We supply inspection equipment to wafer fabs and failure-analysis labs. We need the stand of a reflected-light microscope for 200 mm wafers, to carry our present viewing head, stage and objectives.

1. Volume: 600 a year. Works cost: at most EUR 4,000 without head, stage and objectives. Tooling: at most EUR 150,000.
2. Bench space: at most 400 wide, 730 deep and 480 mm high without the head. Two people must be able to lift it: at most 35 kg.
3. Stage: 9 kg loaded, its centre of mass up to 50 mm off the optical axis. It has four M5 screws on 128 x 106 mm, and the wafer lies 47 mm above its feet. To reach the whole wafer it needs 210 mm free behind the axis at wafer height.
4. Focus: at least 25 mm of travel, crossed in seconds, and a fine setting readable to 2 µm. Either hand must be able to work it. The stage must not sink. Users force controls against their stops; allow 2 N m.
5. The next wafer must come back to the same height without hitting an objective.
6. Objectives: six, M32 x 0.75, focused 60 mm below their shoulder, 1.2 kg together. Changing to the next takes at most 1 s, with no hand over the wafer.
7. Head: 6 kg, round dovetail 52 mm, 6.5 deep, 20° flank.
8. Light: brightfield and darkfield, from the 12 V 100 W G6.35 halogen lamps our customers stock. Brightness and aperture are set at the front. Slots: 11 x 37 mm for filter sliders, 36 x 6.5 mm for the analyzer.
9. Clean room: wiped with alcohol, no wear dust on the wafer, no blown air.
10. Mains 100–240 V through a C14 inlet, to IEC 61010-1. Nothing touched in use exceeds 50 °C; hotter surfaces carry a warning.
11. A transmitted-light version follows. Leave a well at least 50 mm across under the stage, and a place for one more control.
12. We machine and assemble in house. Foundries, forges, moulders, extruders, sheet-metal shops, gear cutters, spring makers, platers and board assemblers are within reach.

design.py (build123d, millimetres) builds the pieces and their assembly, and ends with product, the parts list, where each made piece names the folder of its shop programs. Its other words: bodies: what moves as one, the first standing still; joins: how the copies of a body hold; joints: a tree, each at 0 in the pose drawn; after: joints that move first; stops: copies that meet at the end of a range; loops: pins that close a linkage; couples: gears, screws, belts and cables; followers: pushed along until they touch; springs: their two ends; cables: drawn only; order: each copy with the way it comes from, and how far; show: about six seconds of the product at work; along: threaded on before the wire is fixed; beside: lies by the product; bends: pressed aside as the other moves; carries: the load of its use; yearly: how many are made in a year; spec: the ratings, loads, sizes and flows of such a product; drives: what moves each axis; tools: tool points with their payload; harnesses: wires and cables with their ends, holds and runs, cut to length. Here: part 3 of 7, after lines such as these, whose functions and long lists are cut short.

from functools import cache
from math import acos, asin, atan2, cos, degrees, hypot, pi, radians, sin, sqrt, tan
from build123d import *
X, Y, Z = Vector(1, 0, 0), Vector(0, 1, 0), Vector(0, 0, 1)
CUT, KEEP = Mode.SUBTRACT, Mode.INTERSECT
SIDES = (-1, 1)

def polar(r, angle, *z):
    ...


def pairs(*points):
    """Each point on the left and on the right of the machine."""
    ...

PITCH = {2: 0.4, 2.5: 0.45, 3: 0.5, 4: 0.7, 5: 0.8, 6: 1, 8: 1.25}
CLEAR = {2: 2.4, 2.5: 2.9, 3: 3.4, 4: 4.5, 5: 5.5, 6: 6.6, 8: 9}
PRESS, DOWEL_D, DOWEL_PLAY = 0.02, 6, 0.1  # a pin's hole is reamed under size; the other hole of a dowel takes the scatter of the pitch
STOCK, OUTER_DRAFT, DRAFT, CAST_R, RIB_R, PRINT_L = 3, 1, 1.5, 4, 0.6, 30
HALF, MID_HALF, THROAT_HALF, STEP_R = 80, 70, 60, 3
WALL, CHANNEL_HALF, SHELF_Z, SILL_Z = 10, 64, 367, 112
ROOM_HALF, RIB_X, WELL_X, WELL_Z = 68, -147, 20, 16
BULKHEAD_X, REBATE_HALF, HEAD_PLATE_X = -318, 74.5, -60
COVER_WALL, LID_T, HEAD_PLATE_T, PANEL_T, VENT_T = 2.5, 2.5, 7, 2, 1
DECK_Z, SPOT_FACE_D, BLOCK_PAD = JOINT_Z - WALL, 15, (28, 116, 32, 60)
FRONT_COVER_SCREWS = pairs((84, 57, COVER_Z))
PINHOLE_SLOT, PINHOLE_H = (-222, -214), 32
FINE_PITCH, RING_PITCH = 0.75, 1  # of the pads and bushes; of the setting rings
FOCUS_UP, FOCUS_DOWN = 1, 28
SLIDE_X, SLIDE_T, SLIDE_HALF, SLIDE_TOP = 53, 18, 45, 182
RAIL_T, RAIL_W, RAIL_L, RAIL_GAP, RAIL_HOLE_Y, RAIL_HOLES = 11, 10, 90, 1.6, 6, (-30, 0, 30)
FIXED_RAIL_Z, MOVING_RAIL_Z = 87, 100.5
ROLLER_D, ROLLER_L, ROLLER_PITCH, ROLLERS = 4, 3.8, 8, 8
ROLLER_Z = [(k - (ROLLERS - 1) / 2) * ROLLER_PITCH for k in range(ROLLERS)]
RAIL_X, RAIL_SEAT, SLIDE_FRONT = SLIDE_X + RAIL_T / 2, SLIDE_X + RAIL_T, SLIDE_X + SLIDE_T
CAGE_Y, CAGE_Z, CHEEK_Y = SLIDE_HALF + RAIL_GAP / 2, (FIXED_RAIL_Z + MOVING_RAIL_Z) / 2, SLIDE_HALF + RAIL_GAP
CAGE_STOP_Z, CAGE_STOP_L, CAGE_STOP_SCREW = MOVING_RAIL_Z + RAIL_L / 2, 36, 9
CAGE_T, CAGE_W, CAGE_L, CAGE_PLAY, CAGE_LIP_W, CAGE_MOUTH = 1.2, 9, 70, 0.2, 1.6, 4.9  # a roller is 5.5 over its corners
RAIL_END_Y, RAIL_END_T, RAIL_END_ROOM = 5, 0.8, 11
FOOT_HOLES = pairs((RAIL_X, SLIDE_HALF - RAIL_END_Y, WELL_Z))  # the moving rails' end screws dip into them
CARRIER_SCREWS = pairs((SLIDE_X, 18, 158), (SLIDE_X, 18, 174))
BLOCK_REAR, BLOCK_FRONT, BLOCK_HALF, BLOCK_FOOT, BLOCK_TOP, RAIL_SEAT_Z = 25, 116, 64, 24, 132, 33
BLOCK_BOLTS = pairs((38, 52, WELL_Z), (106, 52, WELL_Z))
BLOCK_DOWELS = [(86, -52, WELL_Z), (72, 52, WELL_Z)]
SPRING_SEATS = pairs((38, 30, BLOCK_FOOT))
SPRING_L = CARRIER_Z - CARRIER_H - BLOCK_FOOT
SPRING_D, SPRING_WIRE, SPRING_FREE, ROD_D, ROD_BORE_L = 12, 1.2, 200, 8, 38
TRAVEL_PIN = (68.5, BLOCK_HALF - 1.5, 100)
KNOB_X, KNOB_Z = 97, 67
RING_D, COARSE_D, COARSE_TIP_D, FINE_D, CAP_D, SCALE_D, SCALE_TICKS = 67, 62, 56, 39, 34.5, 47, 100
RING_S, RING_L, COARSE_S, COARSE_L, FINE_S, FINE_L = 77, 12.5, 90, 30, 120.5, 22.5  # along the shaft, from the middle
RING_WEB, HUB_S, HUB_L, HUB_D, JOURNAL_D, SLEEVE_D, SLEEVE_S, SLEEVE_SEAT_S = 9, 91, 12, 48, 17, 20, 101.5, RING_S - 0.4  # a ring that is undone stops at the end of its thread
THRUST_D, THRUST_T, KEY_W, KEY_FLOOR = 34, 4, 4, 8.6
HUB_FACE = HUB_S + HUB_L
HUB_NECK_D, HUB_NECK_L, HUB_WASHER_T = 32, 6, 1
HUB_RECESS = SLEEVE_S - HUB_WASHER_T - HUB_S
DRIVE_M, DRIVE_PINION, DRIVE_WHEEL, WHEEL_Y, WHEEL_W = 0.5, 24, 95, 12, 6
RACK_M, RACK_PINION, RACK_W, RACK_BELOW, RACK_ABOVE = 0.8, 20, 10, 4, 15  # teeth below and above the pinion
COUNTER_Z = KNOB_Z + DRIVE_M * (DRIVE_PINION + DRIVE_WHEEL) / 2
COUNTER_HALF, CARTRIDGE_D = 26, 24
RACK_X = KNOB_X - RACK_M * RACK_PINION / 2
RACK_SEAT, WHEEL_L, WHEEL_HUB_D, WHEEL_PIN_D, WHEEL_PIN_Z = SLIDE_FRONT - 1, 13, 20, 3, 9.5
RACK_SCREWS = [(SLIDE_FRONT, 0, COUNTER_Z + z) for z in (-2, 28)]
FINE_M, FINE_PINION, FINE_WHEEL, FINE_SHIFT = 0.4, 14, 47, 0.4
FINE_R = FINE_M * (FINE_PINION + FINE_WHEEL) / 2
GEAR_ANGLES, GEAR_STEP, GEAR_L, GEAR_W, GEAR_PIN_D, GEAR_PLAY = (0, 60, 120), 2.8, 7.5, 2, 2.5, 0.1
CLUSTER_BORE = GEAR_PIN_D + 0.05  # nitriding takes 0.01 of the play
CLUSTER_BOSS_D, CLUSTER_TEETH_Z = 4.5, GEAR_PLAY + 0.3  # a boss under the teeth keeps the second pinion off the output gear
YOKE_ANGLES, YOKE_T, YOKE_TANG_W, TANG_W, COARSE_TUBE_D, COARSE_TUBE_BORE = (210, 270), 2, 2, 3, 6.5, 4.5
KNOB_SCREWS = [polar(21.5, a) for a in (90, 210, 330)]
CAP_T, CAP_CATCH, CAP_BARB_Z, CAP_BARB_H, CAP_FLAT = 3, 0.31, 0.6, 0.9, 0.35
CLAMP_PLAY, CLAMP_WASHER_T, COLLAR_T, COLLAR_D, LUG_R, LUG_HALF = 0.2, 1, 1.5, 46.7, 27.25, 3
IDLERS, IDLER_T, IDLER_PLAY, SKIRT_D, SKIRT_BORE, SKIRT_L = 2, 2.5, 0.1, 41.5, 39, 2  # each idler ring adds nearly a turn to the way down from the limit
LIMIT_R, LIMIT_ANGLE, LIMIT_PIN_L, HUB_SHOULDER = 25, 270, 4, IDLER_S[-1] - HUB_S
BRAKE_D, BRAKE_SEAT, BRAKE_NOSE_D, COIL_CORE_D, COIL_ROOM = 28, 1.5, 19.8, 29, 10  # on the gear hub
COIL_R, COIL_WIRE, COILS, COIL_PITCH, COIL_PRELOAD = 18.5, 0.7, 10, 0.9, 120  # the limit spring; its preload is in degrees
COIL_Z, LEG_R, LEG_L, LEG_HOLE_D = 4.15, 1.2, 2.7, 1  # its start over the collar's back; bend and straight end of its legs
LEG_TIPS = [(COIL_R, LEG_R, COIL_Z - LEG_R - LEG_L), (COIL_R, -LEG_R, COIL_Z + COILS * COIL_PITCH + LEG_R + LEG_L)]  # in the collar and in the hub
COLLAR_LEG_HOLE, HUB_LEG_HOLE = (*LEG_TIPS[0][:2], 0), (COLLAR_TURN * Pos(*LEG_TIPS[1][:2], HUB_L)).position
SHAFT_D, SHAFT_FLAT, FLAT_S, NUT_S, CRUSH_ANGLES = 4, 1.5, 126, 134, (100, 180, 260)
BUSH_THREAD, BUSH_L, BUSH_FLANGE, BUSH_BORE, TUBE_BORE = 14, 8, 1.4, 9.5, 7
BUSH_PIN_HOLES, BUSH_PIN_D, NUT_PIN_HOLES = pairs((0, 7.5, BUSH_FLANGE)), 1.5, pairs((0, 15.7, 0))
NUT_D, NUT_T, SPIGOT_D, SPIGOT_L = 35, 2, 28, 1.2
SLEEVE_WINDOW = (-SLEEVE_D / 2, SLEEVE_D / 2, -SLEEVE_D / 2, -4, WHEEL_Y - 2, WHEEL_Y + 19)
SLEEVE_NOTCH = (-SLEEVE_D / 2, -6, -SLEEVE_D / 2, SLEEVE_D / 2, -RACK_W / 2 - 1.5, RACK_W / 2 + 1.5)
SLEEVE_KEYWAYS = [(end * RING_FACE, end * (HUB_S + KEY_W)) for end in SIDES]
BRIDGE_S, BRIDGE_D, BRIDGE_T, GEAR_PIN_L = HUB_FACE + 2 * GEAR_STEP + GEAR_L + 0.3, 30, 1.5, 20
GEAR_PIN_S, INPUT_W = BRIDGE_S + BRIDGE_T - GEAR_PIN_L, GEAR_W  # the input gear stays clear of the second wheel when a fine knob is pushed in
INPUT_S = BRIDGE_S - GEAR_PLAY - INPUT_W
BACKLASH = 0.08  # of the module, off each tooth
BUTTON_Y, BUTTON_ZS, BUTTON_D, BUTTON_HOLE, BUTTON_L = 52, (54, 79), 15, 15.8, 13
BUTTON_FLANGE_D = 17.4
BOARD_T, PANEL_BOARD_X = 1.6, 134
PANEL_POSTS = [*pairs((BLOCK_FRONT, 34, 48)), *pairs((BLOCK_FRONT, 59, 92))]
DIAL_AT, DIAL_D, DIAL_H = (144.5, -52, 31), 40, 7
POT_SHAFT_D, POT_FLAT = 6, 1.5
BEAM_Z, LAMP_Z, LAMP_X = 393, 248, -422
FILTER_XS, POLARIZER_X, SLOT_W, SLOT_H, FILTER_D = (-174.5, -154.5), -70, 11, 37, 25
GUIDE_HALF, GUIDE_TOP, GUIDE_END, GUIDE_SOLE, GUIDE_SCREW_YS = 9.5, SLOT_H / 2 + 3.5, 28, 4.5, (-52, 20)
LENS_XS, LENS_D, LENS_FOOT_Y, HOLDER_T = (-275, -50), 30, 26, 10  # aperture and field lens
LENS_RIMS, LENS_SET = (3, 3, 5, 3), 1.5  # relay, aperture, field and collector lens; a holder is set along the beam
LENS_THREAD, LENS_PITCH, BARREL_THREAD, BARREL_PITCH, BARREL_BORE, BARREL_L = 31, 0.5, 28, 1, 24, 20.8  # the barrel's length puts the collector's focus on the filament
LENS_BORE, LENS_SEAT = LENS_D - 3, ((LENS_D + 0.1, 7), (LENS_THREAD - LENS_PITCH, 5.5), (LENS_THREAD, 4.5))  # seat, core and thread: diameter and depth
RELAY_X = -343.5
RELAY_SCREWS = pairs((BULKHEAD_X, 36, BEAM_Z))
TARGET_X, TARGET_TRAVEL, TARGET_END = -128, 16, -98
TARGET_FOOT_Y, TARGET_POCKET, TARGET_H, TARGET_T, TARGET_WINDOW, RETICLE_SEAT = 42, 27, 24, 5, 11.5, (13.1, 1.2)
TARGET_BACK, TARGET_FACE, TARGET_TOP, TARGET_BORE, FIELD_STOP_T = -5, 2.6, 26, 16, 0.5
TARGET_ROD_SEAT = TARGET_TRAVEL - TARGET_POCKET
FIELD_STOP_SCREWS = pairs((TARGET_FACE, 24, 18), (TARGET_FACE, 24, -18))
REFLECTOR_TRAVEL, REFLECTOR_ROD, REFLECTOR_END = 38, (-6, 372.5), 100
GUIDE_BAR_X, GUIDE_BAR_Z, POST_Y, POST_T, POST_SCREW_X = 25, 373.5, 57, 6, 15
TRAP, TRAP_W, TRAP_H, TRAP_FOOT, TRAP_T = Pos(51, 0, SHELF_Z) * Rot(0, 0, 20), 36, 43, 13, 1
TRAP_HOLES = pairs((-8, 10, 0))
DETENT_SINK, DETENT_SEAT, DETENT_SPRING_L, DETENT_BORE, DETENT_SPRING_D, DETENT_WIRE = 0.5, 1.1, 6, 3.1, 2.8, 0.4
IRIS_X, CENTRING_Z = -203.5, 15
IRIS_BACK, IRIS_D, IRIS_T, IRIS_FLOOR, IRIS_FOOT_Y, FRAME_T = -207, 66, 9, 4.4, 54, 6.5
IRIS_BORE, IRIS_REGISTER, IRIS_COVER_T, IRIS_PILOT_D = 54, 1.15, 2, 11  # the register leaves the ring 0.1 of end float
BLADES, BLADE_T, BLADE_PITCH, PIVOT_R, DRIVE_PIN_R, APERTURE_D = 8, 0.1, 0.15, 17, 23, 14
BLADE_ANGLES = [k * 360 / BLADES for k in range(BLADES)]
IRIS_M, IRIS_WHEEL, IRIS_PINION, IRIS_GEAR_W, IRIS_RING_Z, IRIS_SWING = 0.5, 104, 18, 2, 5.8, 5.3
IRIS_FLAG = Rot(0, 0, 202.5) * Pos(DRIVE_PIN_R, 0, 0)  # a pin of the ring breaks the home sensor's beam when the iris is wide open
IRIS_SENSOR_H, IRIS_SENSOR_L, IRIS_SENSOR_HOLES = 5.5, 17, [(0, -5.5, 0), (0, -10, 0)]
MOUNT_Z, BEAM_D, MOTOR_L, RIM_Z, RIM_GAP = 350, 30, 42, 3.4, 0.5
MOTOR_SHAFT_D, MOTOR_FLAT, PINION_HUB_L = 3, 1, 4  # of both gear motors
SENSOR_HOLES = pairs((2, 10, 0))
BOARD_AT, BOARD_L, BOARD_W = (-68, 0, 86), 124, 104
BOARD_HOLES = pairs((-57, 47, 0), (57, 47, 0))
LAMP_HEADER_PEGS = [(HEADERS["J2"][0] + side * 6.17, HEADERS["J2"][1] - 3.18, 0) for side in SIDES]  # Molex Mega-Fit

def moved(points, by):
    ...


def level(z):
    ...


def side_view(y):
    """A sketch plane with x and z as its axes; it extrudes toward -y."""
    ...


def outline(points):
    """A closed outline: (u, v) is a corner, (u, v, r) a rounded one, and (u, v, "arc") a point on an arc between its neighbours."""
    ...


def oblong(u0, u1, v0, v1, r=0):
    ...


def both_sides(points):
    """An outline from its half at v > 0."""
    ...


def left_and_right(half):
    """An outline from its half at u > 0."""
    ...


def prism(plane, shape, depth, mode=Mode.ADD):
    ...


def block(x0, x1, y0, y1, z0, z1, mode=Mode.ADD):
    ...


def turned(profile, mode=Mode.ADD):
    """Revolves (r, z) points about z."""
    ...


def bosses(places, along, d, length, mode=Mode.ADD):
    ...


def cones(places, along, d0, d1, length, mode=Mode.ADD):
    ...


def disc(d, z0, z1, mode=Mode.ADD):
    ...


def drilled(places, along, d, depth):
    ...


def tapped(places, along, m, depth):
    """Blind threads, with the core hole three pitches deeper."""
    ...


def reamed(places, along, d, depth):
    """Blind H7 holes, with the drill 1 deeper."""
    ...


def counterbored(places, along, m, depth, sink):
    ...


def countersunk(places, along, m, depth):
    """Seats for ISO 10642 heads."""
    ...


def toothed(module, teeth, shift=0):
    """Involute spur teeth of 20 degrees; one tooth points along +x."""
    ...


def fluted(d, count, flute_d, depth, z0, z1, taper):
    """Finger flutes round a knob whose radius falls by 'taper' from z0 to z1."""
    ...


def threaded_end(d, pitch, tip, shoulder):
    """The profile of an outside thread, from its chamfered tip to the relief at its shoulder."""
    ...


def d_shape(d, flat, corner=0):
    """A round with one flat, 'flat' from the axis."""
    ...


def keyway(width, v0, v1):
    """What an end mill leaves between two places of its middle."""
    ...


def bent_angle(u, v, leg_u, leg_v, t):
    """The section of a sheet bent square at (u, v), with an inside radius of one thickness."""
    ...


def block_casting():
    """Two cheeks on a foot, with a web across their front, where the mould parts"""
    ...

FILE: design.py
def make_focus_block():
    with BuildPart() as part:
        add(block_casting())
        block(BLOCK_REAR - 1, BLOCK_FRONT, -70, 70, WELL_Z, BLOCK_TOP, KEEP)
        # the right rail lies against its shoulder; the left one has room for the preload screws to move it
        prism(Plane.YZ.offset(RAIL_SEAT), oblong(-CHEEK_Y - RAIL_W - 0.4, CHEEK_Y + RAIL_W, RAIL_SEAT_Z, BLOCK_TOP + 10, 5.5), -RAIL_T, CUT)
        drilled([(KNOB_X, -BLOCK_HALF, KNOB_Z)], Y, SLEEVE_D, 2 * BLOCK_HALF)
        drilled([(KNOB_X, -BLOCK_HALF, COUNTER_Z)], Y, CARTRIDGE_D, 2 * BLOCK_HALF)
        drilled(lock_screws(KNOB_Z, BLOCK_FRONT) + lock_screws(COUNTER_Z, BLOCK_FRONT), -X, 4, 12)
        tapped(rail_screws(CHEEK_Y + RAIL_HOLE_Y, FIXED_RAIL_Z), X, 3, 6.5)
        drilled(preload_screws(), Y, 4, 9)
        drilled([(TRAVEL_PIN[0], BLOCK_HALF, TRAVEL_PIN[2])], -Y, 4 - PRESS, 20)
        tapped(BLOCK_BOLTS, Z, 6, 12)
        drilled(FOOT_HOLES, Z, RAIL_END_ROOM, RAIL_SEAT_Z - WELL_Z)
        reamed(BLOCK_DOWELS, Z, DOWEL_D + DOWEL_PLAY, 9)
        drilled(SPRING_SEATS, Z, SPOT_FACE_D, STOCK)
        drilled(SPRING_SEATS, -Z, 6, BLOCK_FOOT - WELL_Z)
        tapped([(x, y, BLOCK_TOP) for x, y, z in FRONT_COVER_SCREWS], -Z, 3, 8)
        tapped(PANEL_POSTS, -X, 3, 9.5)
    return part.part


def rail_screws(y, z):
    return pairs(*[(RAIL_SEAT, y, z + dz) for dz in RAIL_HOLES])


def preload_screws():
    return [(RAIL_X + 2, -BLOCK_HALF, FIXED_RAIL_Z + dz) for dz in RAIL_HOLES]


def lock_screws(z, x):
    return pairs((x, CHEEK_Y + 5, z))


RACK_GROOVE = (-RACK_W / 2, RACK_W / 2, COUNTER_Z - 16, COUNTER_Z + 44)
TRAVEL_SLOT, TRAVEL_SLOT_DEPTH = (TRAVEL_PIN[0] - 2.5, SLIDE_FRONT + 4, TRAVEL_PIN[2] - 2 - FOCUS_UP, TRAVEL_PIN[2] + 2 + FOCUS_DOWN), 3

def make_focus_slide():
    with BuildPart() as part:
        section = both_sides([(SLIDE_X, SLIDE_HALF - RAIL_W), (RAIL_SEAT, SLIDE_HALF - RAIL_W), (RAIL_SEAT, SLIDE_HALF), (SLIDE_FRONT, SLIDE_HALF)])
        prism(level(SLIDE_TOP), section, MOVING_RAIL_Z - RAIL_L / 2 - SLIDE_TOP)
        prism(side_view(SLIDE_HALF), oblong(*TRAVEL_SLOT, 2.2), TRAVEL_SLOT_DEPTH, CUT)
        prism(Plane.YZ.offset(RACK_SEAT), oblong(*RACK_GROOVE, 4.5), SLIDE_FRONT - RACK_SEAT, CUT)  # keeps the rack in line
        drilled(rail_screws(SLIDE_HALF - RAIL_HOLE_Y, MOVING_RAIL_Z), X, 3, SLIDE_T - RAIL_T)
        counterbored(moved(CARRIER_SCREWS, X * SLIDE_T), -X, 5, SLIDE_T, 6)
        counterbored(moved(RACK_SCREWS, -X * SLIDE_T), X, 4, SLIDE_T, 5)
        for side in SIDES:
            tapped([(RAIL_X, side * (SLIDE_HALF - RAIL_W), CAGE_STOP_Z + CAGE_STOP_SCREW)], -side * Y, 3, 8)
    return part.part


RACE_VEE = ROLLER_D / sqrt(2) - RAIL_GAP / 2 + 0.01  # its depth and half its width


def make_race_rail():
    """Hardened rail of a crossed-roller guide; its ground vee opens toward -y, with a relief at the root"""
    vee, half = RACE_VEE, RAIL_T / 2
    with BuildPart() as part:
        section = [(-half, 0), (-vee, 0), (-0.5, vee - 0.5), (-0.5, vee + 0.3), (0.5, vee + 0.3), (0.5, vee - 0.5), (vee, 0), (half, 0), (half, RAIL_W), (-half, RAIL_W)]
        prism(level(-RAIL_L / 2), section, RAIL_L)
        counterbored([(-half, RAIL_HOLE_Y, z) for z in RAIL_HOLES], X, 3, RAIL_T, 4)
        for end in SIDES:
            tapped([(0, RAIL_END_Y, end * RAIL_L / 2)], -end * Z, 3, 6.5)
    return part.part


def make_roller_cage():
    """Each roller is twisted into a slanted pocket, whose two lips spring over its ends and keep it"""
    d, half, tip = ROLLER_D + CAGE_PLAY, CAGE_T / 2, CAGE_MOUTH / 2
    root, end = d / sqrt(2), (ROLLER_L + CAGE_PLAY) / sqrt(2)
    lip = [(root, -half), (root, end - root), (tip, end - tip), (tip, half)]
    with BuildPart() as pocket:
        bosses([polar(-d, 45, 0)], Vector(polar(1, 45, 0)), d, 2 * d)
        Box(CAGE_LIP_W, CAGE_T, d + CAGE_PLAY)
        Box(4 * d, 4 * d, CAGE_LIP_W, mode=CUT)
        prism(level(-CAGE_LIP_W / 2), lip + [(-x, -y) for x, y in lip], CAGE_LIP_W)
    with BuildPart() as part:
        prism(side_view(half), oblong(-CAGE_W / 2, CAGE_W / 2, -CAGE_L / 2, CAGE_L / 2, 1), CAGE_T)
        add([Pos(0, 0, z) * Rot(0, 180 * k, 0) * pocket.part for k, z in enumerate(ROLLER_Z)], mode=CUT)
    return part.part


def make_cage_stop():
    with BuildPart() as part:
        block(-RAIL_T / 2, RAIL_T / 2, 0, RAIL_W, 0, CAGE_STOP_L)
        countersunk([(0, 0, CAGE_STOP_SCREW)], Y, 3, RAIL_W)
    return part.part


def make_rack():
    """Its pitch line is x = 0, with a gap at z = 0"""
    pitch, slope, back = pi * RACK_M, tan(radians(20)), RACK_SEAT - RACK_X
    flanks = [(-1.25, -1), (1, -1), (1, 1), (-1.25, 1)]
    teeth = [(h * RACK_M, (k + 0.5) * pitch + side * (pitch / 4 - BACKLASH * RACK_M / 2 - h * RACK_M * slope)) for k in range(-RACK_BELOW, RACK_ABOVE) for h, side in flanks]
    low, high = -RACK_BELOW * pitch, RACK_ABOVE * pitch
    with BuildPart() as part:
        prism(side_view(RACK_W / 2 - 0.025), [(back, low), (-1.25 * RACK_M, low), *teeth, (-1.25 * RACK_M, high), (back, high)], RACK_W - 0.05)
        tapped([(back, 0, z - COUNTER_Z) for x, y, z in RACK_SCREWS], X, 4, 10)
    return part.part


def make_spring_rod():
    tip, top = WELL_Z - BLOCK_FOOT, SPRING_L + 7
    with BuildPart() as part:
        turned([(0, tip), *threaded_end(6, PITCH[6], tip, 0), (ROD_D / 2, 0), (ROD_D / 2, top - 2), (ROD_D / 2 - 1, top), (0, top)])
        drilled([(0, -ROD_D / 2, SPRING_L + 1)], Y, 2.5, ROD_D)  # for a tommy bar
    return part.part


# ================================================================ Focus drive
COUNTER_PIN_HOLE, WHEEL_PIN_HOLE = (5, 0, WHEEL_Y + WHEEL_PIN_Z), (WHEEL_HUB_D / 2, 0, WHEEL_PIN_Z)


def make_countershaft():
    """The rack's pinion is cut on it; its ends are k5 for the 626 bearings"""
    end, seat = COUNTER_HALF + 6, 3.002
    with BuildPart() as part:
        turned([(0, -end), (2.7, -end), (seat, 0.6 - end), (seat, -COUNTER_HALF), (4.5, -COUNTER_HALF), (6, 1.5 - COUNTER_HALF), (6, WHEEL_Y), (4.99, WHEEL_Y), (4.99, COUNTER_HALF - 0.5),
                (4.5, COUNTER_HALF), (seat, COUNTER_HALF), (seat, end - 0.6), (2.7, end), (0, end)])
        prism(level(-RACK_W / 2 - 0.5), toothed(RACK_M, RACK_PINION), RACK_W + 1)
        drilled([COUNTER_PIN_HOLE], -X, WHEEL_PIN_D, 10)
    return part.part


def bored(d, z0, z1, lead):
    """A through bore with a lead-in at both mouths."""
    turned([(0, z0), (d / 2 + lead, z0), (d / 2, z0 + lead), (d / 2, z1 - lead), (d / 2 + lead, z1), (0, z1)], CUT)


def make_drive_wheel():
    """A cross pin takes its torque to the countershaft"""
    r = WHEEL_HUB_D / 2
    with BuildPart() as part:
        prism(level(0), toothed(DRIVE_M, DRIVE_WHEEL), WHEEL_W)
        turned([(0, WHEEL_W), (r, WHEEL_W), (r, WHEEL_L - 0.4), (r - 0.4, WHEEL_L), (0, WHEEL_L)])
        bored(10, 0, WHEEL_L, 0.4)
        drilled([WHEEL_PIN_HOLE], -X, WHEEL_PIN_D, WHEEL_HUB_D)
    return part.part


def make_bearing_cartridge():
    """Slid in until the bearings have no play, then locked; an M5 screw draws it out"""
    r, length, seat = CARTRIDGE_D / 2 - 0.01, BLOCK_HALF - COUNTER_HALF, 19.01 / 2  # 19 H7 for the 626 bearing
    with BuildPart() as part:
        turned([(9.8, 0), (r - 0.5, 0), (r, 0.5), (r, length - 0.5), (r - 0.5, length), (0, length), (0, 8), (8, 8), (8, 6), (seat, 6), (seat, 0.5)])
        tapped([(0, 0, length)], -Z, 5, 10)
    return part.part


def make_focus_sleeve():
    """Fixed in the block, with a window at the mesh and a keyway for the washer behind each ring; M20 x 1 for the rings, M14 x 0.75 for the bushes"""
    journal, bore = JOURNAL_D / 2 - 0.02, (BUSH_THREAD - FINE_PITCH) / 2
    with BuildPart() as part:
        turned(both_sides([(bore, SLEEVE_S - BUSH_L - 2), (BUSH_THREAD / 2, SLEEVE_S - BUSH_L - 2), (BUSH_THREAD / 2, SLEEVE_S), (journal - 0.3, SLEEVE_S), (journal, SLEEVE_S - 0.3),
                           (journal, HUB_S - 0.1), *threaded_end(SLEEVE_D, RING_PITCH, HUB_S - 0.1, SLEEVE_SEAT_S), (SLEEVE_D / 2, SLEEVE_SEAT_S)]))
        block(*SLEEVE_WINDOW, CUT)
        block(*SLEEVE_NOTCH, CUT)
        for ends in SLEEVE_KEYWAYS:
            prism(Plane.YZ.offset(-KEY_FLOOR), keyway(KEY_W, *ends), -KEY_W, CUT)
    return part.part


def make_sleeve_bush():
    """Bearing of the pinion tube; its flange keeps the knob hub on the sleeve"""
    with BuildPart() as part:
        turned([(0, -BUSH_L), *threaded_end(BUSH_THREAD, FINE_PITCH, -BUSH_L, 0), (9.8, 0), (9.8, BUSH_FLANGE), (0, BUSH_FLANGE)])
        bored(BUSH_BORE, -BUSH_L, BUSH_FLANGE, 0.2)
        drilled(BUSH_PIN_HOLES, -Z, BUSH_PIN_D, BUSH_FLANGE)
    return part.part


def make_hub_washer():
    """Takes the brake's thrust between the turning hub and the bush's flange"""
    return ring(JOURNAL_D + 0.1, 19.8, HUB_WASHER_T)


def make_brake_washer():
    """A wave washer presses it on the gear hub, which so stands still while the fine knob turns"""
    return ring(BRAKE_NOSE_D + 0.3, BRAKE_D, HUB_WASHER_T)


TANG_SLOT = (-4.5, 4.5, -TANG_W / 2, TANG_W / 2, HUB_FACE + 0.2, HUB_FACE + GEAR_STEP - 0.2)
PINION_TEETH = (-WHEEL_Y - WHEEL_W - 1, 1 - WHEEL_Y)


def make_pinion_tube():
    shoulder, journal, seat, end = SLEEVE_S - BUSH_L - 0.1, BUSH_BORE / 2 - 0.02, *TANG_SLOT[4:]
    with BuildPart() as part:
        turned([(0, -HUB_FACE), (journal - 0.3, -HUB_FACE), (journal, 0.3 - HUB_FACE), (journal, -shoulder), (5.25, -shoulder), (5.25, shoulder), (journal, shoulder), (journal, seat),
                (4.49, seat), (4.49, end - 0.2), (4.29, end), (0, end)])
        prism(level(PINION_TEETH[0]), toothed(DRIVE_M, DRIVE_PINION), WHEEL_W + 2)
        disc(TUBE_BORE, -HUB_FACE, end, CUT)
        block(*TANG_SLOT, CUT)
    return part.part


YOKE_S = HUB_FACE + GEAR_STEP
TUBE_SLOTS = [(end * (YOKE_S + 0.1), end * (YOKE_S + 2 * YOKE_T)) for end in SIDES]


def make_coarse_tube():
    """Drawn tube that joins the two coarse knobs; each end is slotted for the tangs of a yoke"""
    half, r = YOKE_S + YOKE_T, COARSE_TUBE_D / 2
    with BuildPart() as part:
        turned(both_sides([(COARSE_TUBE_BORE / 2, half), (r - 0.1, half), (r, half - 0.1)]))
        for slot in TUBE_SLOTS:
            prism(Plane.YZ.offset(-r), keyway(YOKE_TANG_W, *slot), COARSE_TUBE_D, CUT)
    return part.part


def tanged_bore(d, core, tang):
    """A broached bore that leaves two tangs."""
    with BuildPart() as bore:
        disc(d, 0, GEAR_STEP)
        block(-d, d, -tang / 2, tang / 2, 0, GEAR_STEP, CUT)
        disc(core, 0, GEAR_STEP)
    return bore.part


def make_tube_yoke():
    first, second = YOKE_ANGLES
    bore = tanged_bore(COARSE_TUBE_D + 0.06, COARSE_TUBE_BORE, YOKE_TANG_W - 0.04)
    with BuildPart() as part:
        with BuildSketch():
            Circle(5.5)
            for angle in YOKE_ANGLES:
                with Locations(polar(FINE_R / 2, angle)):
                    SlotCenterToCenter(FINE_R, 7, rotation=angle)
            add(outline([(0, 0), polar(FINE_R + 2, first), polar(FINE_R + 2, second)]))
        extrude(amount=YOKE_T)
        add(bore, mode=CUT)
        drilled([polar(FINE_R, a, 0) for a in YOKE_ANGLES], Z, CLEAR[2.5], YOKE_T)
    return part.part


def shaft_flat(end):
    return (SHAFT_FLAT, SHAFT_D / 2, -SHAFT_D / 2, SHAFT_D / 2, end * (FLAT_S - 1.5), end * NUT_S)


def make_fine_shaft():
    """Ground to run in the two gear bridges; the input gear is pressed on a knurled seat. The nuts tighten on its shoulders, not on the knobs"""
    r, seat, tip = SHAFT_D / 2 - 0.015, SHAFT_D / 2 + 0.01, NUT_S + 5.5
    with BuildPart() as part:
        turned([(0, -tip), *threaded_end(3, PITCH[3], -tip, -NUT_S), (r - 0.1, -NUT_S), (r, 0.1 - NUT_S), (r, INPUT_S), (seat, INPUT_S), (seat, INPUT_S + INPUT_W), (r, INPUT_S + INPUT_W),
                (r, NUT_S - 0.1), (r - 0.1, NUT_S), *reversed(threaded_end(3, PITCH[3], tip, NUT_S)), (0, tip)])
        for end in SIDES:
            block(*shaft_flat(end), CUT)
    return part.part


BRIDGE_HOLES = [([(0, 0, 0)], SHAFT_D), ([polar(FINE_R, a, 0) for a in GEAR_ANGLES], GEAR_PIN_D - PRESS)]


def make_gear_bridge():
    """Ties the ends of the three gear pins, and is the fine shaft's bearing"""
    with BuildPart() as part:
        disc(BRIDGE_D, 0, BRIDGE_T)
        for places, d in BRIDGE_HOLES:
            drilled(places, Z, d, BRIDGE_T)
            cones(places, Z, d + 0.4, d, 0.2, CUT)
    return part.part


HUB_PINS, HUB_YOKE_SCREWS = ([polar(FINE_R, a, HUB_L) for a in angles] for angles in (GEAR_ANGLES, YOKE_ANGLES))
HUB_KNOB_SCREWS, HUB_LIMIT_PIN = [(*p, HUB_L) for p in KNOB_SCREWS], polar(LIMIT_R, LIMIT_ANGLE, HUB_SHOULDER)


def hub(back):
    """What the hubs of the two coarse knobs share; 'back' is the profile from the bore out to the rim."""
    bore, r = JOURNAL_D / 2, HUB_D / 2
    turned([(bore + 0.3, 0), *back, (r, HUB_NECK_L), (r, HUB_L - 0.4), (r - 0.4, HUB_L), (10, HUB_L), (10, HUB_RECESS), (bore, HUB_RECESS), (bore, 0.3)])
    reamed(HUB_PINS, -Z, GEAR_PIN_D - PRESS, HUB_FACE - GEAR_PIN_S)
    tapped(HUB_YOKE_SCREWS, -Z, 2.5, 6.5)


def make_knob_hub():
    with BuildPart() as part:
        hub([(HUB_NECK_D / 2, 0), (HUB_NECK_D / 2, HUB_NECK_L)])
        drilled(HUB_KNOB_SCREWS, -Z, 2, HUB_L - HUB_NECK_L)
    return part.part


def make_gear_hub():
    """Hub of the left knob. It carries both the fine gears and the limit pin, so no shaft twists between stop and stage; the limit spring lies in its groove, the idler rings on its skirt"""
    nose, core, inner, outer = BRAKE_NOSE_D / 2, COIL_CORE_D / 2, SKIRT_BORE / 2, SKIRT_D / 2
    with BuildPart() as part:
        hub([(nose, 0), (nose, BRAKE_SEAT), (core, BRAKE_SEAT), (core, COIL_ROOM), (inner, COIL_ROOM), (inner, -SKIRT_L), (outer - 0.2, -SKIRT_L), (outer, 0.2 - SKIRT_L),
             (outer, HUB_SHOULDER), (LUG_R, HUB_SHOULDER), (LUG_R, HUB_NECK_L)])
        tapped(HUB_KNOB_SCREWS, -Z, 2, 4.5)
        reamed([HUB_LIMIT_PIN], Z, GEAR_PIN_D - PRESS, LIMIT_PIN_L)
        drilled([HUB_LEG_HOLE], -Z, LEG_HOLE_D, HUB_L - COIL_ROOM)
    return part.part


def make_input_gear():
    return spur_gear(FINE_M, FINE_PINION, INPUT_W, SHAFT_D, FINE_SHIFT)


def make_cluster_pinion():
    """Its wheel is pressed on the knurled spigot"""
    with BuildPart() as part:
        prism(level(CLUSTER_TEETH_Z), toothed(FINE_M, FINE_PINION, FINE_SHIFT), GEAR_L - GEAR_W - CLUSTER_TEETH_Z)
        disc(CLUSTER_BOSS_D, GEAR_PLAY, CLUSTER_TEETH_Z)
        turned([(0, GEAR_L - GEAR_W), (2.26, GEAR_L - GEAR_W), (2.26, GEAR_L - 0.3), (2.1, GEAR_L), (0, GEAR_L)])
        disc(CLUSTER_BORE, 0, GEAR_L, CUT)
    return part.part


def spur_gear(module, teeth, width, bore, shift=0):
    with BuildPart() as part:
        prism(level(0), toothed(module, teeth, shift), width)
        bored(bore, 0, width, 0.15)
    return part.part


def motor_gear(module, teeth, width, hub_d):
    """A pinion with a hub, whose M2 set screw bears on the flat of the motor's shaft."""
    with BuildPart() as part:
        prism(level(0), toothed(module, teeth), width)
        disc(hub_d, width, width + PINION_HUB_L)
        bored(MOTOR_SHAFT_D, 0, width + PINION_HUB_L, 0.2)
        drilled([(0, 0, width + PINION_HUB_L / 2)], X, 2, hub_d)
    return part.part


def make_cluster_wheel():
    return spur_gear(FINE_M, FINE_WHEEL, GEAR_W, 4.5, -FINE_SHIFT)


def make_output_gear():
    """Two tangs in its bore drive the slotted end of the pinion tube"""
    bore = tanged_bore(9.05, TUBE_BORE, TANG_W - 0.02)
    with BuildPart() as part:
        add(spur_gear(FINE_M, FINE_WHEEL, GEAR_STEP - 0.4, TUBE_BORE, -FINE_SHIFT))
        add(bore, mode=CUT)
    return part.part


@cache
def ring(bore, outside, height):
    with BuildPart() as part:
        turned(oblong(bore / 2, outside / 2, 0, height))
    return part.part


def make_gear_spacer():
    return ring(GEAR_PIN_D + 0.1, 4.5, GEAR_STEP)


def make_balance_spring():
    """The pair carries the carrier and half the stage"""
    return ring(SPRING_D - 2 * SPRING_WIRE, SPRING_D, SPRING_L)


def keyed_washer(d, thickness):
    with BuildPart() as part:
        turned(oblong(SLEEVE_D / 2 + 0.2, d / 2, 0, thickness))
        block(-SLEEVE_D / 2 - 1, -KEY_FLOOR - 0.25, 0.15 - KEY_W / 2, KEY_W / 2 - 0.15, 0, thickness)
    return part.part


def make_thrust_washer():
    """Adjustable brake of the coarse knobs; keyed to the sleeve, so that they can't drag the torque ring round"""
    return keyed_washer(THRUST_D, THRUST_T)


def make_clamp_washer():
    """Keyed to the sleeve, so that neither clamp ring nor limit collar drags the other round"""
    return keyed_washer(NUT_D, CLAMP_WASHER_T)


def lugged_ring(bore, thickness):
    disc(COLLAR_D, 0, thickness)
    prism(level(0), oblong(0, LUG_R, -LUG_HALF, LUG_HALF, 1), thickness)
    disc(bore, 0, thickness, CUT)


def make_limit_collar():
    """Its spring keeps it against the knob, through the idler rings; once the clamp ring locks it, the stage can be lowered all the way, and comes back up to that height only"""
    with BuildPart() as part:
        lugged_ring(SPIGOT_D + 0.25, COLLAR_T)
        drilled([COLLAR_LEG_HOLE], Z, LEG_HOLE_D, COLLAR_T)
    return part.part


def make_idler_ring():
    """A pin meets its lug, and its own pin the next lug"""
    with BuildPart() as part:
        lugged_ring(SKIRT_D + 2 * IDLER_PLAY, IDLER_T)
        drilled([(LIMIT_R, 0, 0)], Z, GEAR_PIN_D - PRESS, IDLER_T)
    return part.part


def make_limit_spring():
    """Left-hand torsion spring in the gear hub's groove; it winds up as the stage is lowered from the limit"""
    r = COIL_WIRE / 2
    with BuildPart() as part:
        turned(oblong(COIL_R - r, COIL_R + r, COIL_Z - r, COIL_Z + COILS * COIL_PITCH + r))
        for tip, way in zip(LEG_TIPS, (Z, -Z)):
            bosses([tip], way, COIL_WIRE, LEG_L + LEG_R)
    return part.part


def make_collar_nut():
    """The limit collar turns on its spigot, which is shorter than the collar is thick"""
    with BuildPart() as part:
        turned([(SLEEVE_D / 2, -SPIGOT_L), (SPIGOT_D / 2, -SPIGOT_L), (SPIGOT_D / 2, 0), (NUT_D / 2, 0), (NUT_D / 2, NUT_T), (SLEEVE_D / 2, NUT_T)])
        drilled(NUT_PIN_HOLES, Z, BUSH_PIN_D, NUT_T)
    return part.part


def make_setting_ring():
    """On the right it sets the coarse torque, on the left it clamps the limit collar."""
    r = RING_D / 2
    with BuildPart() as part:
        turned([(SLEEVE_D / 2, 0), (13, 0), (13.2, RING_WEB - 3, 1), (r, RING_WEB - 3), (r - 0.2, RING_L, 0.8), (r - 2.1, RING_L), (r - 2.3, RING_WEB, 1), (SLEEVE_D / 2, RING_WEB)])
        fluted(RING_D, 24, 5, 0.7, RING_WEB - 3, RING_L, 0.2)
    return part.part


def make_coarse_knob():
    r, tip, seat, roof = COARSE_D / 2, COARSE_TIP_D / 2, HUB_FACE - COARSE_S, COARSE_L - 2
    feet = [(*p, seat) for p in KNOB_SCREWS]
    with BuildPart() as rib:
        prism(side_view(1), [(HUB_D / 2 + 0.3, seat - 5), (r - 2.3, seat - 5), (tip - 1.6, roof), (22.5, roof), (22.8, seat), (HUB_D / 2 + 0.1, seat)], 2)
        prism(Plane.YZ, [(-0.5, seat - 5), (0.5, seat - 5), (0.7, roof), (-0.7, roof)], r, KEEP)
    with BuildPart() as part:
        turned([(r - 2.4, 0), (r, 0), (tip, COARSE_L, 2.5), (2.3, COARSE_L), (2.3, roof), (tip - 2.2, roof, 1)])
        with PolarLocations(0, 6):  # ribs that centre on the hub, and bosses that seat on it
            add(rib.part)
        fillet(part.edges(Select.NEW), 0.5)
        cones(feet, Z, 4.5, 4.8, roof - seat)
        fillet(part.edges(Select.LAST).group_by(Axis.Z)[-1], 0.5)
        with PolarLocations(r + 2.2, 18, 10), Locations(Rot(0, -degrees(atan2(r - tip, COARSE_L)), 0)):
            Cylinder(3, 3 * COARSE_L, mode=CUT)
        cones(feet, Z, CLEAR[2] + 0.3, CLEAR[2], roof - seat, CUT)
        countersunk([(*p, COARSE_L) for p in KNOB_SCREWS], -Z, 2, COARSE_L - roof)
    return part.part


def make_fine_knob():
    """A light press on the shaft; three crush ribs keep flat on flat at any scatter of the moulding, so the scale has no dead travel"""
    r, floor, ledge, bore = FINE_D / 2, NUT_S - FINE_S, FINE_L - CAP_T, CAP_D / 2
    lip, root = ledge + CAP_BARB_H + 0.05, bore + CAP_CATCH + 0.02
    groove = [(bore, lip), (root, lip, 0.1), (root, ledge, 0.35)]  # for the cap's barbs
    with BuildPart() as part:
        turned([(2.1, 1.4), (2.4, 1), (4.2, 1), (4.4, floor - 1.5, 0.6), (r - 2.5, floor - 1.5, 0.6), (r - 2.2, 0, 1), (SCALE_D / 2, 0), (SCALE_D / 2, 2), (r + 0.3, 3, 0.8), (r - 0.3, FINE_L, 1.2),
                (bore + 0.2, FINE_L), (bore + 0.02, FINE_L - 0.3), *groove, (r - 2.7, ledge), (r - 2.8, floor, 0.6), (0, floor), (0, FLAT_S - FINE_S), (2.02, FLAT_S - FINE_S)])
        prism(level(0), d_shape(SHAFT_D - 0.06, SHAFT_FLAT), floor, CUT)
        cones([polar(SHAFT_D / 2 + 0.28, angle, floor) for angle in CRUSH_ANGLES], -Z, 0.76, 0.66, NUT_S - FLAT_S - 1)
        fluted(FINE_D, 24, 2, 0.3, 5, FINE_L, 0.3)
        with PolarLocations(SCALE_D / 2, SCALE_TICKS, 180 / SCALE_TICKS):  # one tick a micrometre
            Box(0.6, 0.35, 8, mode=CUT)
    return part.part


def make_knob_cap():
    r, crest = CAP_D / 2 - 0.05, CAP_D / 2 + CAP_CATCH
    with BuildPart() as barb:
        revolve(Plane.XZ * outline([(r - 0.5, 0), (r, 0), (crest, CAP_BARB_Z), (crest, CAP_BARB_H), (r - 0.5, CAP_BARB_H)]), Axis.Z, 20)
    with BuildPart() as part:
        turned([(0, 1.4), (r - 1.3, 1.4, 0.5), (r - 1.2, 0), (r, 0), (r, CAP_T), (0, CAP_T)])
        with PolarLocations(0, 4, 35):
            add(barb.part)
        block(-r, CAP_FLAT - r, -5, 5, 0, CAP_T, CUT)  # a flat for the gate, where a blade prises it out
    return part.part


# ================================================================ Front panel
def make_button():
    """Four crush ribs steady it on the stem of a key switch; the flange meets the cover before it could come off"""
    r, roof, socket = BUTTON_D / 2, BUTTON_L - 1.8, 3
    with BuildPart() as part:
        turned([(0, roof), (1.1, roof), (1.25, socket), (1.85, socket), (1.85, 0.3), (2, 0), (2.7, 0), (2.85, roof, 0.5), (r - 1.8, roof, 0.5), (r - 1.5, 0),
                (BUTTON_FLANGE_D / 2, 0), (BUTTON_FLANGE_D / 2, 1.2), (r, 1.2, 0.3), (r - 0.25, BUTTON_L, 1.5), (0, BUTTON_L)])
        cones([polar(2.1, angle, 0.4) for angle in range(0, 360, 90)], Z, 0.72, 0.79, socket - 0.4)
    return part.part


def make_brightness_dial():
    """Three crush ribs press its flat on that of the shaft"""
    r = DIAL_D / 2
    with BuildPart() as part:
        turned([(0, 0), (5, 0), (5.1, DIAL_H - 2.5, 1), (r - 2.7, DIAL_H - 2.5, 1), (r - 2.5, 0), (r, 0), (r - 0.2, DIAL_H, 0.8), (0, DIAL_H)])
        prism(level(0), d_shape(POT_SHAFT_D + 0.04, POT_FLAT, RIB_R), DIAL_H, CUT)
        chamfer(part.faces().sort_by(Axis.Z)[-1].inner_wires()[0].edges(), 0.3)
        cones([polar(POT_SHAFT_D / 2 + 0.28, angle, 0) for angle in CRUSH_ANGLES], Z, 0.79, 0.68, DIAL_H - 1)
        fluted(DIAL_D, 40, 1.5, 0.6, 0, DIAL_H, 0.15)
    return part.part


def bare_board(shape, holes, d):
    with BuildPart() as part:
        prism(level(0), shape, BOARD_T)
        drilled(holes, Z, d, BOARD_T)
    return part.part


def make_panel_board():
    """Its x and y are the stand's y and z"""
    return bare_board(oblong(-63.5, 63.5, 39, 98, 2), [(y, z, 0) for x, y, z in PANEL_POSTS], 3.2)


def make_control_board():
    with BuildPart() as part:
        add(bare_board(oblong(-BOARD_L / 2, BOARD_L / 2, -BOARD_W / 2, BOARD_W / 2, 3), BOARD_HOLES, 3.2))
        drilled(LAMP_HEADER_PEGS, Z, 3, BOARD_T)
    return part.part


def make_sensor_board():
    return bare_board(oblong(-15, 9.5, -13, 13, 1), SENSOR_HOLES, 2.2)


# ================================================================ Illuminator: origins on the beam, which runs along +x
BENCH, FOOT_T = SHELF_Z - BEAM_Z, 5


def lens_seat(x, way):
    """Stop, seat and M31 x 0.5 thread for a lens and its ring, entered from the face at x."""
    for d, depth in ((LENS_BORE, 30), *LENS_SEAT):
        drilled([(x, 0, 0)], way, d, depth)


def footed(half, foot_half, top, *brow):
    """The outline of a bulkhead with two feet."""
    return left_and_right([(foot_half, BENCH), (foot_half, BENCH + FOOT_T), (half, BENCH + FOOT_T, 3.2), (half, top, 3), *brow])


HOLDER_FEET = pairs((HOLDER_T / 2, LENS_FOOT_Y, BENCH))
RING_SLOT = (-0.75, 0.75, -20, 20, 2, 3)
RELAY_T, RELAY_WAY = BULKHEAD_X - RELAY_X, (0, 7, -CHANNEL_HALF, CHANNEL_HALF, -SLOT_H / 2, SLOT_H / 2)


def make_lens_holder():
    """Its slotted feet let the lens be focused"""
    with BuildPart() as part:
        prism(Plane.YZ, footed(20, LENS_FOOT_Y + 5, 20), HOLDER_T)
        lens_seat(0, X)
        with BuildSketch(level(BENCH)):
            with Locations(*[p[:2] for p in HOLDER_FEET]):
                SlotCenterToCenter(2 * LENS_SET, CLEAR[3])
        extrude(amount=FOOT_T, mode=CUT)
    return part.part


def make_lens_ring():
    with BuildPart() as part:
        turned(oblong(LENS_BORE / 2, LENS_THREAD / 2, 0, RING_SLOT[5]))
        block(*RING_SLOT, CUT)
    return part.part

def make_relay_block():
    """Guides the rear filter slider and carries the relay lens."""
    with BuildPart() as part:
        block(0, RELAY_T, -CHANNEL_HALF + 2, CHANNEL_HALF - 2, -25, 25)
        block(*RELAY_WAY, CUT)
        lens_seat(RELAY_T, -X)
        counterbored([(RELAY_WAY[1], y, 0) for x, y, z in RELAY_SCREWS], X, 4, RELAY_T, 5.5)
    return part.part


def slider_guide(mouth):
    """A length of extruded hollow section, open toward -y"""
    length, height = GUIDE_END + mouth, GUIDE_TOP - BENCH
    with BuildPart() as part:
        prism(side_view(GUIDE_END), oblong(-GUIDE_HALF, GUIDE_HALF, BENCH, GUIDE_TOP, 1), length)
        prism(side_view(GUIDE_END), oblong(-SLOT_W / 2, SLOT_W / 2, -SLOT_H / 2, SLOT_H / 2, 1), length, CUT)
        drilled([(-GUIDE_HALF, 0, 0)], X, FILTER_D, 2 * GUIDE_HALF)
        counterbored([(0, y, GUIDE_TOP) for y in GUIDE_SCREW_YS], -Z, 3, height, height - GUIDE_SOLE)
    return part.part


def make_filter_guide():
    return slider_guide(HALF - PANEL_T - 1)


def make_polarizer_guide():
    return slider_guide(CHANNEL_HALF - 1)


def detent_depths(at, top):
    """Of the ball's bore and of the M4 thread; 'at' is the ball's middle."""
    return top - at[2] + 1.5, top - at[2] - DETENT_SPRING_L + 1.1


def detent_bore(at, top):
    """Bore for a 3 mm ball and its spring, tapped from above."""
    bore, thread = detent_depths(at, top)
    drilled([(*at[:2], top)], -Z, DETENT_BORE, bore)
    tapped([(*at[:2], top)], -Z, 4, thread)


TARGET_BALL = (-0.4, 0, TARGET_H / 2 + 1.5 - DETENT_SINK)
REFLECTOR_BALL = (-GUIDE_BAR_X, -REFLECTOR_TRAVEL / 2, GUIDE_BAR_Z - BEAM_Z + 4 - DETENT_SINK)
NOTCH = 1.5 / sin(radians(60)) - 1.5 + DETENT_SINK  # depth of a 120 degree vee


def vee(u, v, depth=NOTCH):
    half = depth * tan(radians(60))
    return [(u - half, v), (u, v - depth), (u + half, v)]


def make_detent_spring():
    """Presses with 3 N in a notch"""
    return ring(DETENT_SPRING_D - 2 * DETENT_WIRE, DETENT_SPRING_D, DETENT_SPRING_L - DETENT_SEAT)


TARGET_WAY = (-TARGET_T / 2 - 0.05, TARGET_FACE, -TARGET_POCKET, TARGET_POCKET, -TARGET_H / 2 - 0.05, TARGET_H / 2 + 0.05)
TARGET_FEET = pairs((-1, TARGET_FOOT_Y, BENCH))


def make_target_guide():
    with BuildPart() as part:
        prism(Plane.YZ.offset(TARGET_BACK), footed(TARGET_POCKET + 9, TARGET_FOOT_Y + 5, TARGET_TOP), TARGET_FACE - TARGET_BACK)
        prism(Plane.YZ.offset(TARGET_WAY[0]), oblong(*TARGET_WAY[2:], 2.2), 6, CUT)
        drilled([(TARGET_BACK, 0, 0)], X, TARGET_BORE, 3)
        drilled([(0, -TARGET_POCKET + 1, 0)], -Y, 3.2, 12)
        drilled(FIELD_STOP_SCREWS, -X, 2, 8)
        drilled(TARGET_FEET, Z, CLEAR[3], FOOT_T)
        detent_bore(TARGET_BALL, TARGET_TOP)
    return part.part


def make_field_stop():
    with BuildPart() as part:
        prism(Plane.YZ.offset(TARGET_FACE), oblong(-29, 29, -22, 22, 2), FIELD_STOP_T)
        drilled([(0, 0, 0)], X, 11, 5)
        drilled(FIELD_STOP_SCREWS, X, CLEAR[2], 1)
    return part.part


def make_target_slide():
    """Pushed home, its open window is on the beam; the rod pulls the reticle in"""
    back = Plane.YZ.offset(-TARGET_T / 2)
    with BuildPart() as part:
        prism(back, oblong(TARGET_ROD_SEAT, TARGET_POCKET, -TARGET_H / 2, TARGET_H / 2, 2.5), TARGET_T)
        for y in (0, TARGET_TRAVEL):
            prism(back, vee(y, TARGET_H / 2), TARGET_T, CUT)
            drilled([(TARGET_T / 2, y, 0)], -X, TARGET_WINDOW, TARGET_T)
        drilled([(TARGET_T / 2, TARGET_TRAVEL, 0)], -X, *RETICLE_SEAT)
        drilled([(0, TARGET_ROD_SEAT, 0)], Y, 2.5, TARGET_THREAD_L + 1)
    return part.part


TARGET_STEM_L, TARGET_THREAD_L, REFLECTOR_KNOB_D, REFLECTOR_KNOB_L, ROD_THREAD_L = 27, 5, 9.5, 12, 6.5
REFLECTOR_ROD_L = REFLECTOR_END - REFLECTOR_TRAVEL / 2 - REFLECTOR_KNOB_L


def make_target_rod():
    length = TARGET_ROD_SEAT - TARGET_END
    with BuildPart() as part:
        turned([(0, -TARGET_THREAD_L), *threaded_end(2.5, PITCH[2.5], -TARGET_THREAD_L, 0), (1.5, 0), (1.5, TARGET_STEM_L), (2.75, TARGET_STEM_L + 1), (2.75, length, 1), (0, length)])
    return part.part


CELLS, BAR_Z, BAR_D, BAR_BUSH_D, BAR_BUSH_L = (0, -REFLECTOR_TRAVEL), GUIDE_BAR_Z - BEAM_Z, 5, 7, 8
CELL_HALF, CELL_TOP, CELL_SILL, MIRROR_LEDGE, STOP_SEAT = 30, 19, -14, 25.1, (LENS_D + 0.1, 2.6)
CELL_BORES = (26, BEAM_D)
ROD_SEAT = (REFLECTOR_ROD[0], REFLECTOR_TRAVEL / 2, REFLECTOR_ROD[1] - BEAM_Z)
BAR_BUSH_SEATS = {end: (-GUIDE_BAR_X, (end - 0.5) * REFLECTOR_TRAVEL, BAR_Z) for end in SIDES}
BAR_SLOT = (GUIDE_BAR_X - 3, CELL_HALF, -1.5 * REFLECTOR_TRAVEL, REFLECTOR_TRAVEL / 2, BAR_Z - BAR_D / 2 - 0.2, BAR_Z + BAR_D / 2)


def make_reflector_slide():
    """Brightfield cell on the axis, darkfield cell beside it; the mirrors lie on its 45 degree face, against a ledge"""
    half, sole, ledge = REFLECTOR_TRAVEL / 2, BENCH + 1, polar(MIRROR_LEDGE, -45)
    section = [(-CELL_HALF, sole), (CELL_HALF, sole), (CELL_HALF, CELL_SILL), (2 * ledge[0] + CELL_SILL, CELL_SILL), ledge, (-CELL_TOP, CELL_TOP), (-CELL_HALF, CELL_TOP)]
    with BuildPart() as part:
        prism(side_view(half), section, 2 * REFLECTOR_TRAVEL)
        drilled([(-CELL_HALF, y, 0) for y in CELLS], X, BEAM_D - 1, 46)
        for y, d in zip(CELLS, CELL_BORES):
            drilled([(0, y, sole)], Z, d, 45)
        drilled([(-CELL_HALF, CELLS[1], 0)], X, *STOP_SEAT)
        # two bushes run on the rear bar; the front one lies in an open slot, and only keeps the slide level
        drilled([BAR_BUSH_SEATS[1]], -Y, BAR_D + 0.5, 2 * REFLECTOR_TRAVEL)
        for end, seat in BAR_BUSH_SEATS.items():
            drilled([seat], -end * Y, BAR_BUSH_D, BAR_BUSH_L)
        block(*BAR_SLOT, CUT)
        drilled([ROD_SEAT], -Y, 4, 10)
        detent_bore(REFLECTOR_BALL, 0)
        drilled([(*REFLECTOR_BALL[:2], 0)], Z, CLEAR[4], CELL_TOP)
    return part.part


def make_guide_bar():
    end, r = POST_Y + 4, BAR_D / 2 - 0.02
    grooves = [(v, u) for side in SIDES for u, v in vee(side * REFLECTOR_TRAVEL / 2, r)]
    with BuildPart() as part:
        turned([(0, -end), (r - 0.4, -end), (r, 0.4 - end), *grooves, (r, end - 0.4), (r - 0.4, end), (0, end)])
    return part.part


POST_HOLES = [([(side * GUIDE_BAR_X, 0, BAR_Z) for side in SIDES], BAR_D, 4.1), ([(side * ROD_SEAT[0], 0, ROD_SEAT[2]) for side in SIDES], 7, POST_T)]  # places, diameter, depth
POST_FEET = [(side * POST_SCREW_X, POST_T / 2, BENCH) for side in SIDES]


def make_guide_post():
    with BuildPart() as part:
        block(-31, 31, 0, POST_T, BENCH, BENCH + 15)
        for places, d, depth in POST_HOLES:
            drilled(places, Y, d, depth)
        drilled(POST_FEET, Z, CLEAR[3], 15)
    return part.part


def make_reflector_rod():
    tip = REFLECTOR_ROD_L + ROD_THREAD_L
    with BuildPart() as part:
        turned([(0, -ROD_THREAD_L), *threaded_end(4, PITCH[4], -ROD_THREAD_L, 0), (3, 0), (3, REFLECTOR_ROD_L), *reversed(threaded_end(4, PITCH[4], tip, REFLECTOR_ROD_L)), (0, tip)])
    return part.part


def make_reflector_knob():
    with BuildPart() as part:
        turned([(0, 0), (3.5, 0), (REFLECTOR_KNOB_D / 2, 3), (REFLECTOR_KNOB_D / 2, REFLECTOR_KNOB_L, 1), (0, REFLECTOR_KNOB_L)])
        tapped([(0, 0, 0)], Z, 4, 7.5)
    return part.part


STRAY_TUBE_D, STRAY_TUBE_WALL, STRAY_TUBE_TOP = 20, 0.5, 16


def make_stray_light_tube():
    """Cemented in the ring mirror, flush with its face, so that it shades the image and none of the darkfield beam"""
    r = STRAY_TUBE_D / 2
    with BuildPart() as part:
        turned(oblong(r - STRAY_TUBE_WALL, r, -STRAY_TUBE_D, STRAY_TUBE_TOP))
        split(bisect_by=Plane(Rot(0, 45, 0)))
    return part.part


def make_light_trap():
    """Matt black; it takes the light that passes the half mirror, and is turned so that none comes back"""
    with BuildPart() as part:
        prism(side_view(TRAP_W / 2), bent_angle(0, 0, -TRAP_FOOT, TRAP_H, TRAP_T), TRAP_W)
        drilled(TRAP_HOLES, Z, CLEAR[3], TRAP_T)
    return part.part


# ---- Aperture iris: z along the beam, x across the stand, y up
FRAME_HALF, FRAME_HOLE = 47, 5.5
VEE_APEX, VEE_NOSE = -IRIS_D / sqrt(2), -35.5  # of the housing's two 45 degree flats
CENTRING_TIP = VEE_APEX + CENTRING_Z - 0.38 * 4  # the screws' chamfers lie on the flats
FRAME_GAP = (VEE_NOSE - 2, IRIS_D / 2 + 2, -30, 32, 0, IRIS_T)
SLIDER_STOP, SLIDER_HALF, SLIDER_RIB, SLIDER_RIB_H = -20, PINHOLE_H / 2 + 0.2, 2.3, 5.5
FRAME_FEET = [(side * IRIS_FOOT_Y, BENCH, -FRAME_T / 2) for side in SIDES]
CENTRING_HOLES, PLUNGER_HOLE = pairs((-FRAME_HALF, CENTRING_Z, IRIS_X - IRIS_BACK)), (FRAME_HALF, 0, IRIS_X - IRIS_BACK)
BLADE_PIVOTS = [polar(PIVOT_R, a, IRIS_FLOOR) for a in BLADE_ANGLES]
PIN_POCKETS = [polar(DRIVE_PIN_R, a + IRIS_SWING / 2, IRIS_FLOOR) for a in BLADE_ANGLES]
PIVOT_POCKETS = [polar(PIVOT_R, a, IRIS_RING_Z - IRIS_T) for a in BLADE_ANGLES]
RING_PINS = [*[polar(DRIVE_PIN_R, a, 0) for a in BLADE_ANGLES], tuple(IRIS_FLAG.position)]
FLAG_WAY, FLAG_WAY_D = (Rot(0, 0, IRIS_SWING / 2) * IRIS_FLAG * Pos(0, 0, IRIS_COVER_T)).position, 5
IRIS_SENSOR_THREADS = [(IRIS_FLAG * Pos(x, y, IRIS_COVER_T)).position for x, y, z in IRIS_SENSOR_HOLES]
